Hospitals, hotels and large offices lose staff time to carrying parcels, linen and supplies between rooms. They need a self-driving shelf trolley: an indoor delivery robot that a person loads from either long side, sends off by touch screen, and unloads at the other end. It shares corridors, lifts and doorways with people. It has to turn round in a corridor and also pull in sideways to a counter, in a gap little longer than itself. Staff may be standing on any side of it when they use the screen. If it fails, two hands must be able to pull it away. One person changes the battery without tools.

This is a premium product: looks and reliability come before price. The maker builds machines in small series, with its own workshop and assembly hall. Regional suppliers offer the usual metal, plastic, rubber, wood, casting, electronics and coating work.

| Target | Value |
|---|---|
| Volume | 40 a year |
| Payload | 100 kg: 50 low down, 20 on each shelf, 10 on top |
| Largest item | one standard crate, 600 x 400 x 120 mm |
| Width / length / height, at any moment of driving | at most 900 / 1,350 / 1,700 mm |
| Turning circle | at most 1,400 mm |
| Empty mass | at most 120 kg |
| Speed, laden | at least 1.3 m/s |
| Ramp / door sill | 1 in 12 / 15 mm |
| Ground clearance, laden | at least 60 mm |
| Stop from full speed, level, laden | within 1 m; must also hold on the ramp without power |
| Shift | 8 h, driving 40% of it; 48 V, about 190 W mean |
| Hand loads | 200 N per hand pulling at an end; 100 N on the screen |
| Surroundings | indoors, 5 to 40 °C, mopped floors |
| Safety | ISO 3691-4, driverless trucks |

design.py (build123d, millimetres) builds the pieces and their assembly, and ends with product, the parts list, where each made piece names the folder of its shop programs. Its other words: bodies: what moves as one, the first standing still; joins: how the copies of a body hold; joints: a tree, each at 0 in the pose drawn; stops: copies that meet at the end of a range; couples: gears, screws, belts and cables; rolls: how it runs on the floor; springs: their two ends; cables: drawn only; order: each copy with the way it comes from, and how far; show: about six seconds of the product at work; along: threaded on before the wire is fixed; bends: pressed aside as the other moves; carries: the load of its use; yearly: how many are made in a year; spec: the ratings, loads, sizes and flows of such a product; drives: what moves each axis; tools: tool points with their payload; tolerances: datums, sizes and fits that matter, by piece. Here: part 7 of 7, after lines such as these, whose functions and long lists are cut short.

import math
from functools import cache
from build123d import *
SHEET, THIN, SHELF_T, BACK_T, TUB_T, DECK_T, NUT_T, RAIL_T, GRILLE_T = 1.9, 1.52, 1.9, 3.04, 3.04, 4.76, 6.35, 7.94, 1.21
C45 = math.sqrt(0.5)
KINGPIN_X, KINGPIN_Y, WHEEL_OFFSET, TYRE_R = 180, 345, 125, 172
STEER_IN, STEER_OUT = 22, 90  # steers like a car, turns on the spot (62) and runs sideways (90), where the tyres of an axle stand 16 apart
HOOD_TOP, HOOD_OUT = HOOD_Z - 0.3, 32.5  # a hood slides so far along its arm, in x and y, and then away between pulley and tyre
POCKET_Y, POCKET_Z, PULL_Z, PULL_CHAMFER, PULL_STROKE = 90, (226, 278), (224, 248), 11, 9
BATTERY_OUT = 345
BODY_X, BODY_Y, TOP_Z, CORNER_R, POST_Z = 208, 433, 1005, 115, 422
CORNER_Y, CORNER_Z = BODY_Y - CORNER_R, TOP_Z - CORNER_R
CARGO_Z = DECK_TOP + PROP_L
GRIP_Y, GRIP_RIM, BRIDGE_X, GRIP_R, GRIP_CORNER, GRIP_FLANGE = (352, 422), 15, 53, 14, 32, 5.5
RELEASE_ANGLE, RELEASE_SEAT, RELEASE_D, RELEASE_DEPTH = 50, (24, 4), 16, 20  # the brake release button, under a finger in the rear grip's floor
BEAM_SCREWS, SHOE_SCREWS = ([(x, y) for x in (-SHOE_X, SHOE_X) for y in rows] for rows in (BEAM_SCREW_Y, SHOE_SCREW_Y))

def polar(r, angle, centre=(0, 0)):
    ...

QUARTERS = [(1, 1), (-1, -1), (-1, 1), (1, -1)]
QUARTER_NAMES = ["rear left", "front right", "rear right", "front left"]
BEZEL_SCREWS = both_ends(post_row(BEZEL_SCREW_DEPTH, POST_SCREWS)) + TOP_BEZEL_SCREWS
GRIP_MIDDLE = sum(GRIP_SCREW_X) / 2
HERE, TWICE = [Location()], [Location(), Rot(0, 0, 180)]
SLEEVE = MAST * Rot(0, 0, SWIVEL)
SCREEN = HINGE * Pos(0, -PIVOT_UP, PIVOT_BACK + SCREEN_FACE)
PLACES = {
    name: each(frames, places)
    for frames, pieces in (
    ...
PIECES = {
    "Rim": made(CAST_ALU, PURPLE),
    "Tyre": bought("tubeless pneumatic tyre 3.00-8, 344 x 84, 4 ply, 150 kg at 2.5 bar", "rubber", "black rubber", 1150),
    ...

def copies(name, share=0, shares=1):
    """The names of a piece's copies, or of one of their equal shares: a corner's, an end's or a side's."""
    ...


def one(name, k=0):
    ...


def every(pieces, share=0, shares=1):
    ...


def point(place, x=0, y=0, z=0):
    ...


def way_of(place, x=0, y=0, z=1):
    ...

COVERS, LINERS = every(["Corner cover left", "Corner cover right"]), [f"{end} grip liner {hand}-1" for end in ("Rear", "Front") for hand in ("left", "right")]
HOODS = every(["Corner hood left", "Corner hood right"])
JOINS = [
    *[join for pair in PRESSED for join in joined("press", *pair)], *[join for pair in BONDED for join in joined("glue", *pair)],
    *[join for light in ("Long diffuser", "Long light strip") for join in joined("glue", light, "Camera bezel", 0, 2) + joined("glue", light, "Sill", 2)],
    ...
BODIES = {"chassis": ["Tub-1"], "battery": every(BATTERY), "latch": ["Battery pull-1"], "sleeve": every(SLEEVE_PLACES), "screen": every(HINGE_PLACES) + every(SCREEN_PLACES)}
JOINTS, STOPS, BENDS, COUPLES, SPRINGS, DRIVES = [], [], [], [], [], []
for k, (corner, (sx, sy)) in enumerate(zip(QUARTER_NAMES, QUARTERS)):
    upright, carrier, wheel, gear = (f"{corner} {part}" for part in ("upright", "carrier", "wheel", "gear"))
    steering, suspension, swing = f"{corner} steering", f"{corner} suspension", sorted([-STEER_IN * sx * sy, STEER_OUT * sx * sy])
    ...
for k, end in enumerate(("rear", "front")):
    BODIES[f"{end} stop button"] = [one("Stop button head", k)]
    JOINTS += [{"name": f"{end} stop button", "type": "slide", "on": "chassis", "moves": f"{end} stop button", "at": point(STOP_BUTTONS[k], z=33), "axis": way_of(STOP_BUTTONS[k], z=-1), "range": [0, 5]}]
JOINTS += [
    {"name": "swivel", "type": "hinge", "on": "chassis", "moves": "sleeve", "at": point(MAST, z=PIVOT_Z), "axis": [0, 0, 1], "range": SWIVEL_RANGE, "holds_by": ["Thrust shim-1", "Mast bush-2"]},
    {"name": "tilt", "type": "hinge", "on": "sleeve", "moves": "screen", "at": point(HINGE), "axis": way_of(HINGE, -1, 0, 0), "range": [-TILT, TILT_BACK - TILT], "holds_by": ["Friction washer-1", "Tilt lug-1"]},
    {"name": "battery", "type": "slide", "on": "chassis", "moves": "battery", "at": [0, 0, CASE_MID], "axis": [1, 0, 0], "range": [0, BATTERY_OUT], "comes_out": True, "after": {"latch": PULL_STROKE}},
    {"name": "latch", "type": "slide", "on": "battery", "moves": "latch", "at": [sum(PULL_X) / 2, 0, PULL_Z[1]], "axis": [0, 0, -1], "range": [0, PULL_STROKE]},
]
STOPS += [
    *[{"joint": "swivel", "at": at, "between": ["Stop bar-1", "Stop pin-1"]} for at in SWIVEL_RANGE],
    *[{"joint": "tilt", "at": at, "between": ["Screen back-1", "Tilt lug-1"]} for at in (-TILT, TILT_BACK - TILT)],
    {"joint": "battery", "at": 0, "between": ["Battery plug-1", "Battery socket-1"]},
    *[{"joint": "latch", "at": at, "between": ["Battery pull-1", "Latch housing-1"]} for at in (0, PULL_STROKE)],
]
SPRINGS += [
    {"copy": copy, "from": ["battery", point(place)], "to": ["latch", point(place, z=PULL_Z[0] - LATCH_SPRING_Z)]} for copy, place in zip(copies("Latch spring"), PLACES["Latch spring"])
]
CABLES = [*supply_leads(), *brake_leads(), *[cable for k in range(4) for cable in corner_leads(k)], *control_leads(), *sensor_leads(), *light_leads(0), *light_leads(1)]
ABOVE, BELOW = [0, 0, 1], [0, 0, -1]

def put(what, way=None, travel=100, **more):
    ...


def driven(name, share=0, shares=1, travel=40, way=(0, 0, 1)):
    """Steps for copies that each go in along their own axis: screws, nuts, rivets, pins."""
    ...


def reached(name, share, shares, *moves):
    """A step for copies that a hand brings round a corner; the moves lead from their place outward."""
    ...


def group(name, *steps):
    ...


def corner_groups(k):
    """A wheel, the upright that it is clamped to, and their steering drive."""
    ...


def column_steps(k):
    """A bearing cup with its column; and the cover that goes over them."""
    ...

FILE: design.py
def chassis_steps():
    steps = []
    for k, way in enumerate(([0, -1, 0], [0, 1, 0])):
        steps += [group(
            f"bulkhead {k + 1}", put(one("Bulkhead", k)), *driven("Bulkhead clinch nut", k, 2), *driven("Unit clinch nut", k, 2), put(copies("Battery guide", k, 2), way),
            *driven("Guide screw", k, 2), *driven(("Main fuse", "Converter")[k]), *driven(("Release battery", "Branch fuses")[k]), *driven("Unit screw", k, 2),
        )]
    steps += [
        group("socket", put("Socket bracket-1"), *driven("Socket clinch nut"), *driven("Battery socket"), *driven("Socket screw")),
        group("battery bay", put("@bulkhead 1"), put("@socket", [0, -1, 0]), *driven("Bracket rivet", 0, 2), put("@bulkhead 2", [0, -1, 0]), *driven("Bracket rivet", 1, 2)),
        put("Tub-1"), *[reached("Tub clinch nut", k, 2, (0, 0, -20), (x, 0, 0), (0, 0, 100)) for k, x in enumerate((60, -60))],
        *[reached("End clinch nut", k, 2, (0, 0, -20), (0, y, 0), (0, 0, 100)) for k, y in enumerate((60, -60))], put(every(["Power board standoff", "Floor stud"]), BELOW),
        *driven("Lead saddle", way=(0, -1, 0)), reached("Battery ramp", 0, 1, (0, 0, 15), (-45, 0, 0), (0, 0, 250)),
        put(copies("Servo drive"), ABOVE, 250), put(every(["Contactor", "Precharge resistor"]), ABOVE, 250), *driven("Drive nut"), put("Power board-1", ABOVE, 250), *driven("Power board screw"),
        put("@battery bay", ABOVE, 250), *driven("Bulkhead rivet"),
        *driven("Key switch head"), *driven("Key switch nut", way=(0, 0, -1)), *driven("Key switch contacts", way=(0, 0, -1)),
        *[step for k in range(4) for step in column_steps(k)], *driven("Cover screw"),
    ]
    for k, corner in enumerate(QUARTER_NAMES):
        steps += [*corner_groups(k), put(f"@{corner} upright", ABOVE, 350), put(f"@{corner} steering drive", ABOVE, 250), *driven("Column head screw", k, 4)]
    return steps + [
        put("Deck-1", ABOVE), *driven("Plate screw"), *driven("Deck screw"), *driven("Pulley key", travel=20),
        put(copies("Kingpin pulley"), ABOVE), *[put(every(["Torque limiter", "Motor pulley"], k, 4), ABOVE) for k in range(4)],
        put(every(["Kingpin washer", "Motor pulley washer"]), ABOVE), *driven("Kingpin screw"), *driven("Motor pulley screw"),
        put(copies("Steering belt"), in_place="wound"),  # each endless belt is looped over its pulleys, its cam turned, and the motor's four screws drawn tight
        put(copies("Sill"), ABOVE), *driven("Sill screw"), *driven("Floor prop"),
    ]


def body_steps():
    steps = []
    for k, end in enumerate(TWICE):
        out, inward = way_of(end, 0, 1, 0), way_of(end, 0, -1, 0)
        steps += [
            group(
                f"end wall {k + 1}", put(one("End wall", k)), *driven("Wall clinch nut", k, 2), put(every(["Unit standoff", "Board standoff", "Fan standoff"], k, 2), inward),
                put(copies("Grommet", k, 2), out), put(one("End skirt", k), out), *driven("Skirt screw", k, 2),
            ),
            put(f"@end wall {k + 1}", ABOVE, 150),
        ]
    steps += [
        *driven("Wall screw"), *[put(copies("Shelf rail", k, 2), way_of(end, 0, -1, 0)) for k, end in enumerate(TWICE)], *driven("Rail screw"),
        put("Roof-1", ABOVE), *driven("Roof rivet"), *[put(one("Side plate", k), way_of(side, 1, 0, 0)) for k, side in enumerate(TWICE)], *driven("Side rivet"), *driven("Side grommet"),
    ]
    for bezel, fitting, lean in (("Camera bezel", "Side camera", 12), ("Top bezel", "Door release", -12)):
        for k, place in enumerate(PLACES[bezel]):
            name = f"{bezel.lower()} {k + 1}"
            steps += [
                group(name, put(one(bezel, k)), put(one(fitting, k), path=[way_of(place, 0, -8, 0), way_of(place, 0, -60, lean)])), put(f"@{name}", way_of(place, 0, C45, -C45)),
            ]
    for k, side in enumerate(TWICE):
        out = way_of(side, 1, 0, 0)
        steps += [
            put([one("Foot bezel left", k), one("Foot bezel right", 1 - k)], out), put(copies("Post bezel", k, 2), out), put(copies("Corner bezel", k, 2), out),
            *[put(screw, path=[way_of(side, -20, 0, 0), way_of(side, 0, 0, 200) if z > CORNER_Z else way_of(side, 0, math.copysign(120, y), 0)]) for screw, (y, z) in zip(copies("Bezel screw", k, 2), BEZEL_SCREWS)],
        ]
    steps += [*driven("Long light strip", 0, 2, way=(0, 0, -1)), *driven("Long light strip", 1, 2), *driven("Post light strip", way=(0, 0, -1))]
    for k, side in enumerate(TWICE):
        steps += [put(copies(name, k, 2), way_of(side, 1, 0, 0)) for name in ("Top trim", "Post trim", "Corner trim")]
    return steps + [
        *driven("Trim screw"), *driven("Corner screw"), *driven("Long diffuser", 0, 2, way=(0, 0, -1)), *driven("Long diffuser", 1, 2), *driven("Post diffuser", way=(0, 0, -1)),
        *driven("Foot trim left", way=(C45, C45, 0)), *driven("Foot trim right", way=(-C45, C45, 0)), *driven("Sill bead", way=(1, 0, 0)), *driven("End bead", way=(1, 0, 0)),
        *driven("Door catch", way=(0, 1, 0)),
        *[step for name in ("Computer", "Router", "Interface board", "Safety controller", "Fan", "Loudspeaker", "Computer screw", "Board screw", "Fan screw") for step in driven(name)],
    ]


def top_steps():
    def liner(k, *fittings):
        return [group(f"grip liner {k + 1}", put(LINERS[k]), *driven("Grip insert", k, len(LINERS)), *fittings), put(f"@grip liner {k + 1}", BELOW)]

    button = reached("Release button", 0, 1, (0, *polar(RELEASE_DEPTH + 2, RELEASE_ANGLE)), (0, 0, 80))
    return [
        group("rear camera", put("Rear camera bracket-1"), *driven("Floor camera", 0, 2), *driven("Camera screw", 0, 3)),
        group("front cameras", put("Front camera bracket-1"), *driven("Floor camera", 1, 2), *driven("Camera screw", 1, 3), *driven("Front camera"), *driven("Camera screw", 2, 3)),
        put("@rear camera", [0, C45, C45]), put("@front cameras", [0, -C45, C45]), *driven("Ear rivet"),
        group(
            "mast foot", put("Mast beam-1"), put("Cable bush-1", BELOW), put("Nut plate-1", [1, 0, 0], 260), put("Mast foot-1", ABOVE), *driven("Mast screw"),
            put("Mast tube-1", ABOVE), *driven("Foot lock screw"), *driven("Foot set screw"), put(copies("Beam shoe"), BELOW), *driven("Beam screw", travel=60),
        ),
        put("@mast foot", ABOVE), *[put(screw, path=[[0, 0, -50], [0, math.copysign(100, y), 0], [600, 0, 0]]) for screw, (x, y) in zip(copies("Shoe screw"), SHOE_SCREWS)],
        put(every(["Tray post", "Ledge post"]), ABOVE), *driven("Tray screw"),  # the posts of tray and end panels are screwed on first and then bonded, so that they meet their holes
        group("rear lip", put("Rear lip-1"), *liner(0, button, *driven("Release button nut")), *liner(1)), put("@rear lip", ABOVE),
        group("front lip", put("Front lip-1"), put("Camera window-1", [0, 1, 0]), *liner(2), *liner(3)), put("@front lip", ABOVE, 500),
        *[reached("Grip screw", k, 2, (0, 0, -40), (0, y, 0)) for k, y in enumerate((150, -150))], *driven("Grip leg screw"),
        put(copies("Tray bearer"), ABOVE),
        group("tray", put("Top tray-1"), put("Tray mat-1", ABOVE)), put("@tray", ABOVE),
    ]


def panel_steps(k):
    out, inward = way_of(TWICE[k], 0, 1, 0), way_of(TWICE[k], 0, -1, 0)
    buttons = [put(every(["Stop button body", "Stop button head"], k, 2), out), put(one("Stop button nut", k), inward), put(one("Stop button contacts", k), inward)]
    if k == 0:
        buttons += [put("Power button-1", out), put("Power button nut-1", inward)]
    return [
        group(
            f"end panel {k + 1}", put(one("End panel", k)), put(("Rear fascia-1", "Front fascia-1")[k], out), *buttons,
            put(("Rear grille-1", "Grille-1")[k], out), put(one("Air filter", k), inward), put(one("End diffuser", k), out), put(one("End light strip", k), inward),
        ),
        put(copies("Panel post", k, 2), out), *driven("Panel screw", k, 2), put(f"@end panel {k + 1}", out, 150),
    ]

def mast_steps():
    front, face, behind = way_of(SLEEVE, 0, -1, 0), way_of(SCREEN), way_of(SCREEN, z=-1)
    return [
        put("Mast bush-1", ABOVE, 400), *driven("Stop pin", travel=60),
        group("sleeve", put("Mast sleeve-1"), put("Stop bar-1", ABOVE, 120), put("Tilt lug-1", front), *driven("Lug screw"), put("Mast bush-2", ABOVE)),
        put("@sleeve", ABOVE, 400), put("Thrust shim-1", ABOVE), *[put(washer, ABOVE) for washer in copies("Wave washer")],
        put("Mast neck-1", ABOVE), *driven("Neck pin"), *driven("Neck set screw"), put("Signal lamp ring-1", ABOVE), put("Signal lens-1", ABOVE),
        group("lidar", put("Lidar plate-1"), *driven("Lidar pin"), put(every(["Lidar base", "Lidar window", "Lidar cap"]), ABOVE), *driven("Lidar screw"), *driven("Pillar")),
        put("@lidar", ABOVE), *driven("Pillar screw", travel=20),
        group("screen back", put("Screen back-1"), *driven("Screen grommet"), put(copies("Tilt cheek"), behind), *driven("Cheek screw")),
        group(
            "screen", put("Screen bezel-1"), put("Display-1", behind), put("Keypad-1", behind), *driven("Screen rail", way=(0, 1, 0)), *driven("Screen cap", way=(1, 0, 0)),
            *driven("Screen stripe", way=(1, 0, 0)), put("@screen back", behind), *driven("Back screw"), *driven("Screen cap screw"),
        ),
        put("@screen", face), *[reached("Friction washer", k, 2, way_of(SCREEN, 0, -40, 0), way_of(SCREEN, x, 0, 0)) for k, x in enumerate((300, -300))],
        *driven("Hinge washer"), *driven("Disc spring", 0, 2), *driven("Disc spring", 1, 2), *driven("Hinge bolt", travel=100), *driven("Hinge nut"), *driven("Hinge plug"),
    ]


def hood_steps(k):
    """A hood goes on the finished body, as it does after work on its belt or corner."""
    name, (sx, sy) = f"{QUARTER_NAMES[k]} hood", QUARTERS[k]
    return [
        group(name, put(HOODS[k]), *driven("Hood side bead", k, 4, way=(1, 0, 0)), *driven("Hood end bead", k, 4, way=(1, 0, 0))),
        put(f"@{name}", path=[[sx * HOOD_OUT, sy * HOOD_OUT, 0], [0, sy * 200, 0]]),
        reached("Hood screw", k, 4, (0, 0, 140), (0, -sy * 100, 0), (600, 0, 0)),
    ]


def last_steps():
    left, right = [1, 0, 0], [-1, 0, 0]
    return [
        *[reached("Floor side seal", k, 2, (x, 0, 0), (0, 0, 120), (600, 0, 0)) for k, x in enumerate((-20, 20))],
        group("rear floor", put("Cargo floor-1"), put("Floor seam seal-1", [0, -1, 0])),
        *[put(half, path=[[0, 0, 18], [0, y, 0], [0, 0, 25], [600, 0, 0]]) for half, y in (("@rear floor", -80), ("Cargo floor-2", 80))],
        *[reached("Floor end screw", k, 2, (0, y, 0), (0, 0, 60), (600, 0, 0)) for k, y in enumerate((-80, 80))],
        *driven("Floor screw"), reached("Floor mat", 0, 1, (0, 0, 60), (600, 0, 0)),
        group("lower shelf", put("Lower shelf-1"), put(copies("Shelf rib", 0, 2), BELOW)), put("@lower shelf", left, 550),
        group("upper shelf", put("Upper shelf-1"), put(copies("Shelf rib", 1, 2), BELOW), put("Divider-1", ABOVE), *driven("Divider rivet")), put("@upper shelf", left, 550),
        *[put(screw, path=[way_of(place, z=80), [math.copysign(300, point(place)[0]), 0, 0]]) for screw, place in zip(copies("Shelf screw"), PLACES["Shelf screw"])],
        group("door", put("Battery door-1"), put(copies("Door stud"), left), put("Charge gauge-1", right)),
        group("latch", put("Latch housing-1"), put("Battery pull-1", left), put(copies("Latch spring"), left), put("@door", left), *driven("Door nut")),
        group("battery end", put("Battery end-1"), *driven("Battery plug"), *driven("Plug screw")),
        group("battery lid", put("Battery shell-2"), put("Pack pad-1", BELOW)),
        group("battery", put("Battery shell-1"), put("Cell pack-1", ABOVE, 200), put("@battery end", right), put("@latch", left), put("@battery lid", ABOVE), *driven("Case screw")),
        put("@battery", left, BATTERY_OUT, aside={"Battery pull-1": [0, 0, -PULL_STROKE]}),
    ]


def steered(angles):
    return {f"{corner} steering": angle for corner, angle in zip(QUARTER_NAMES, angles)}


SPIN = round(math.degrees(math.atan2(KINGPIN_Y, KINGPIN_X)))  # every axle points at the robot's middle

product = {
    "name": "Self-driving shelf trolley",
    "yearly": 40,
    "pieces": {name: piece if "bought" in piece else {"folder": name.lower().replace(" ", "_"), **piece} for name, piece in PIECES.items()},
    "bodies": BODIES,
    "joins": JOINS,
    "tolerances": {"together": [["Upper yoke", "Upper kingpin"]]},
    "joints": JOINTS,
    "stops": STOPS,
    "bends": BENDS,
    "couples": COUPLES,
    "springs": SPRINGS,
    "drives": DRIVES,
    "tools": [{"on": "Cargo floor-1", "at": [0, 0, CARGO_Z + SHEET], "payload_kg": 100}],
    "rolls": {"along": [0, -1, 0], "wheels": [[f"{corner} wheel", one("Tyre", k)] for k, corner in enumerate(QUARTER_NAMES)]},
    "cables": CABLES,
    "order": [*chassis_steps(), *body_steps(), *top_steps(), *panel_steps(0), *panel_steps(1), *mast_steps(), *[step for k in range(4) for step in hood_steps(k)], *last_steps()],
    "carries": [{"on": [copy], "newtons": newtons} for copy, newtons in (("Cargo floor-1", 250), ("Cargo floor-2", 250), ("Lower shelf-1", 200), ("Upper shelf-1", 200), ("Top tray-1", 100))],
    "show": [
        {"light": True, "move": {"roll": 700}, "seconds": 1.5},
        {"move": {"swivel": 120, "tilt": -12}, "seconds": 1},
        {"move": steered([SPIN * sx * sy for sx, sy in QUARTERS]), "seconds": 1},
        {"move": steered([STEER_OUT * sx * sy for sx, sy in QUARTERS]), "seconds": 0.5},
        {"move": steered([0] * 4) | {"swivel": 0, "tilt": 0}, "seconds": 1},
        {"move": {"roll": 0}, "seconds": 1.5},
    ],
    "spec": {
        "size": [746, None, 1503], "grams": 94000, "volts": 48, "watts": 190, "run_hours": 8,
        "loads": [{"on": liner, "newtons": 200, "way": [0, 1, 0], "at": [x, GRIP_Y[1], TOP_Z - 20]} for liner, x in zip(LINERS, (GRIP_MIDDLE, -GRIP_MIDDLE))],
    },
}
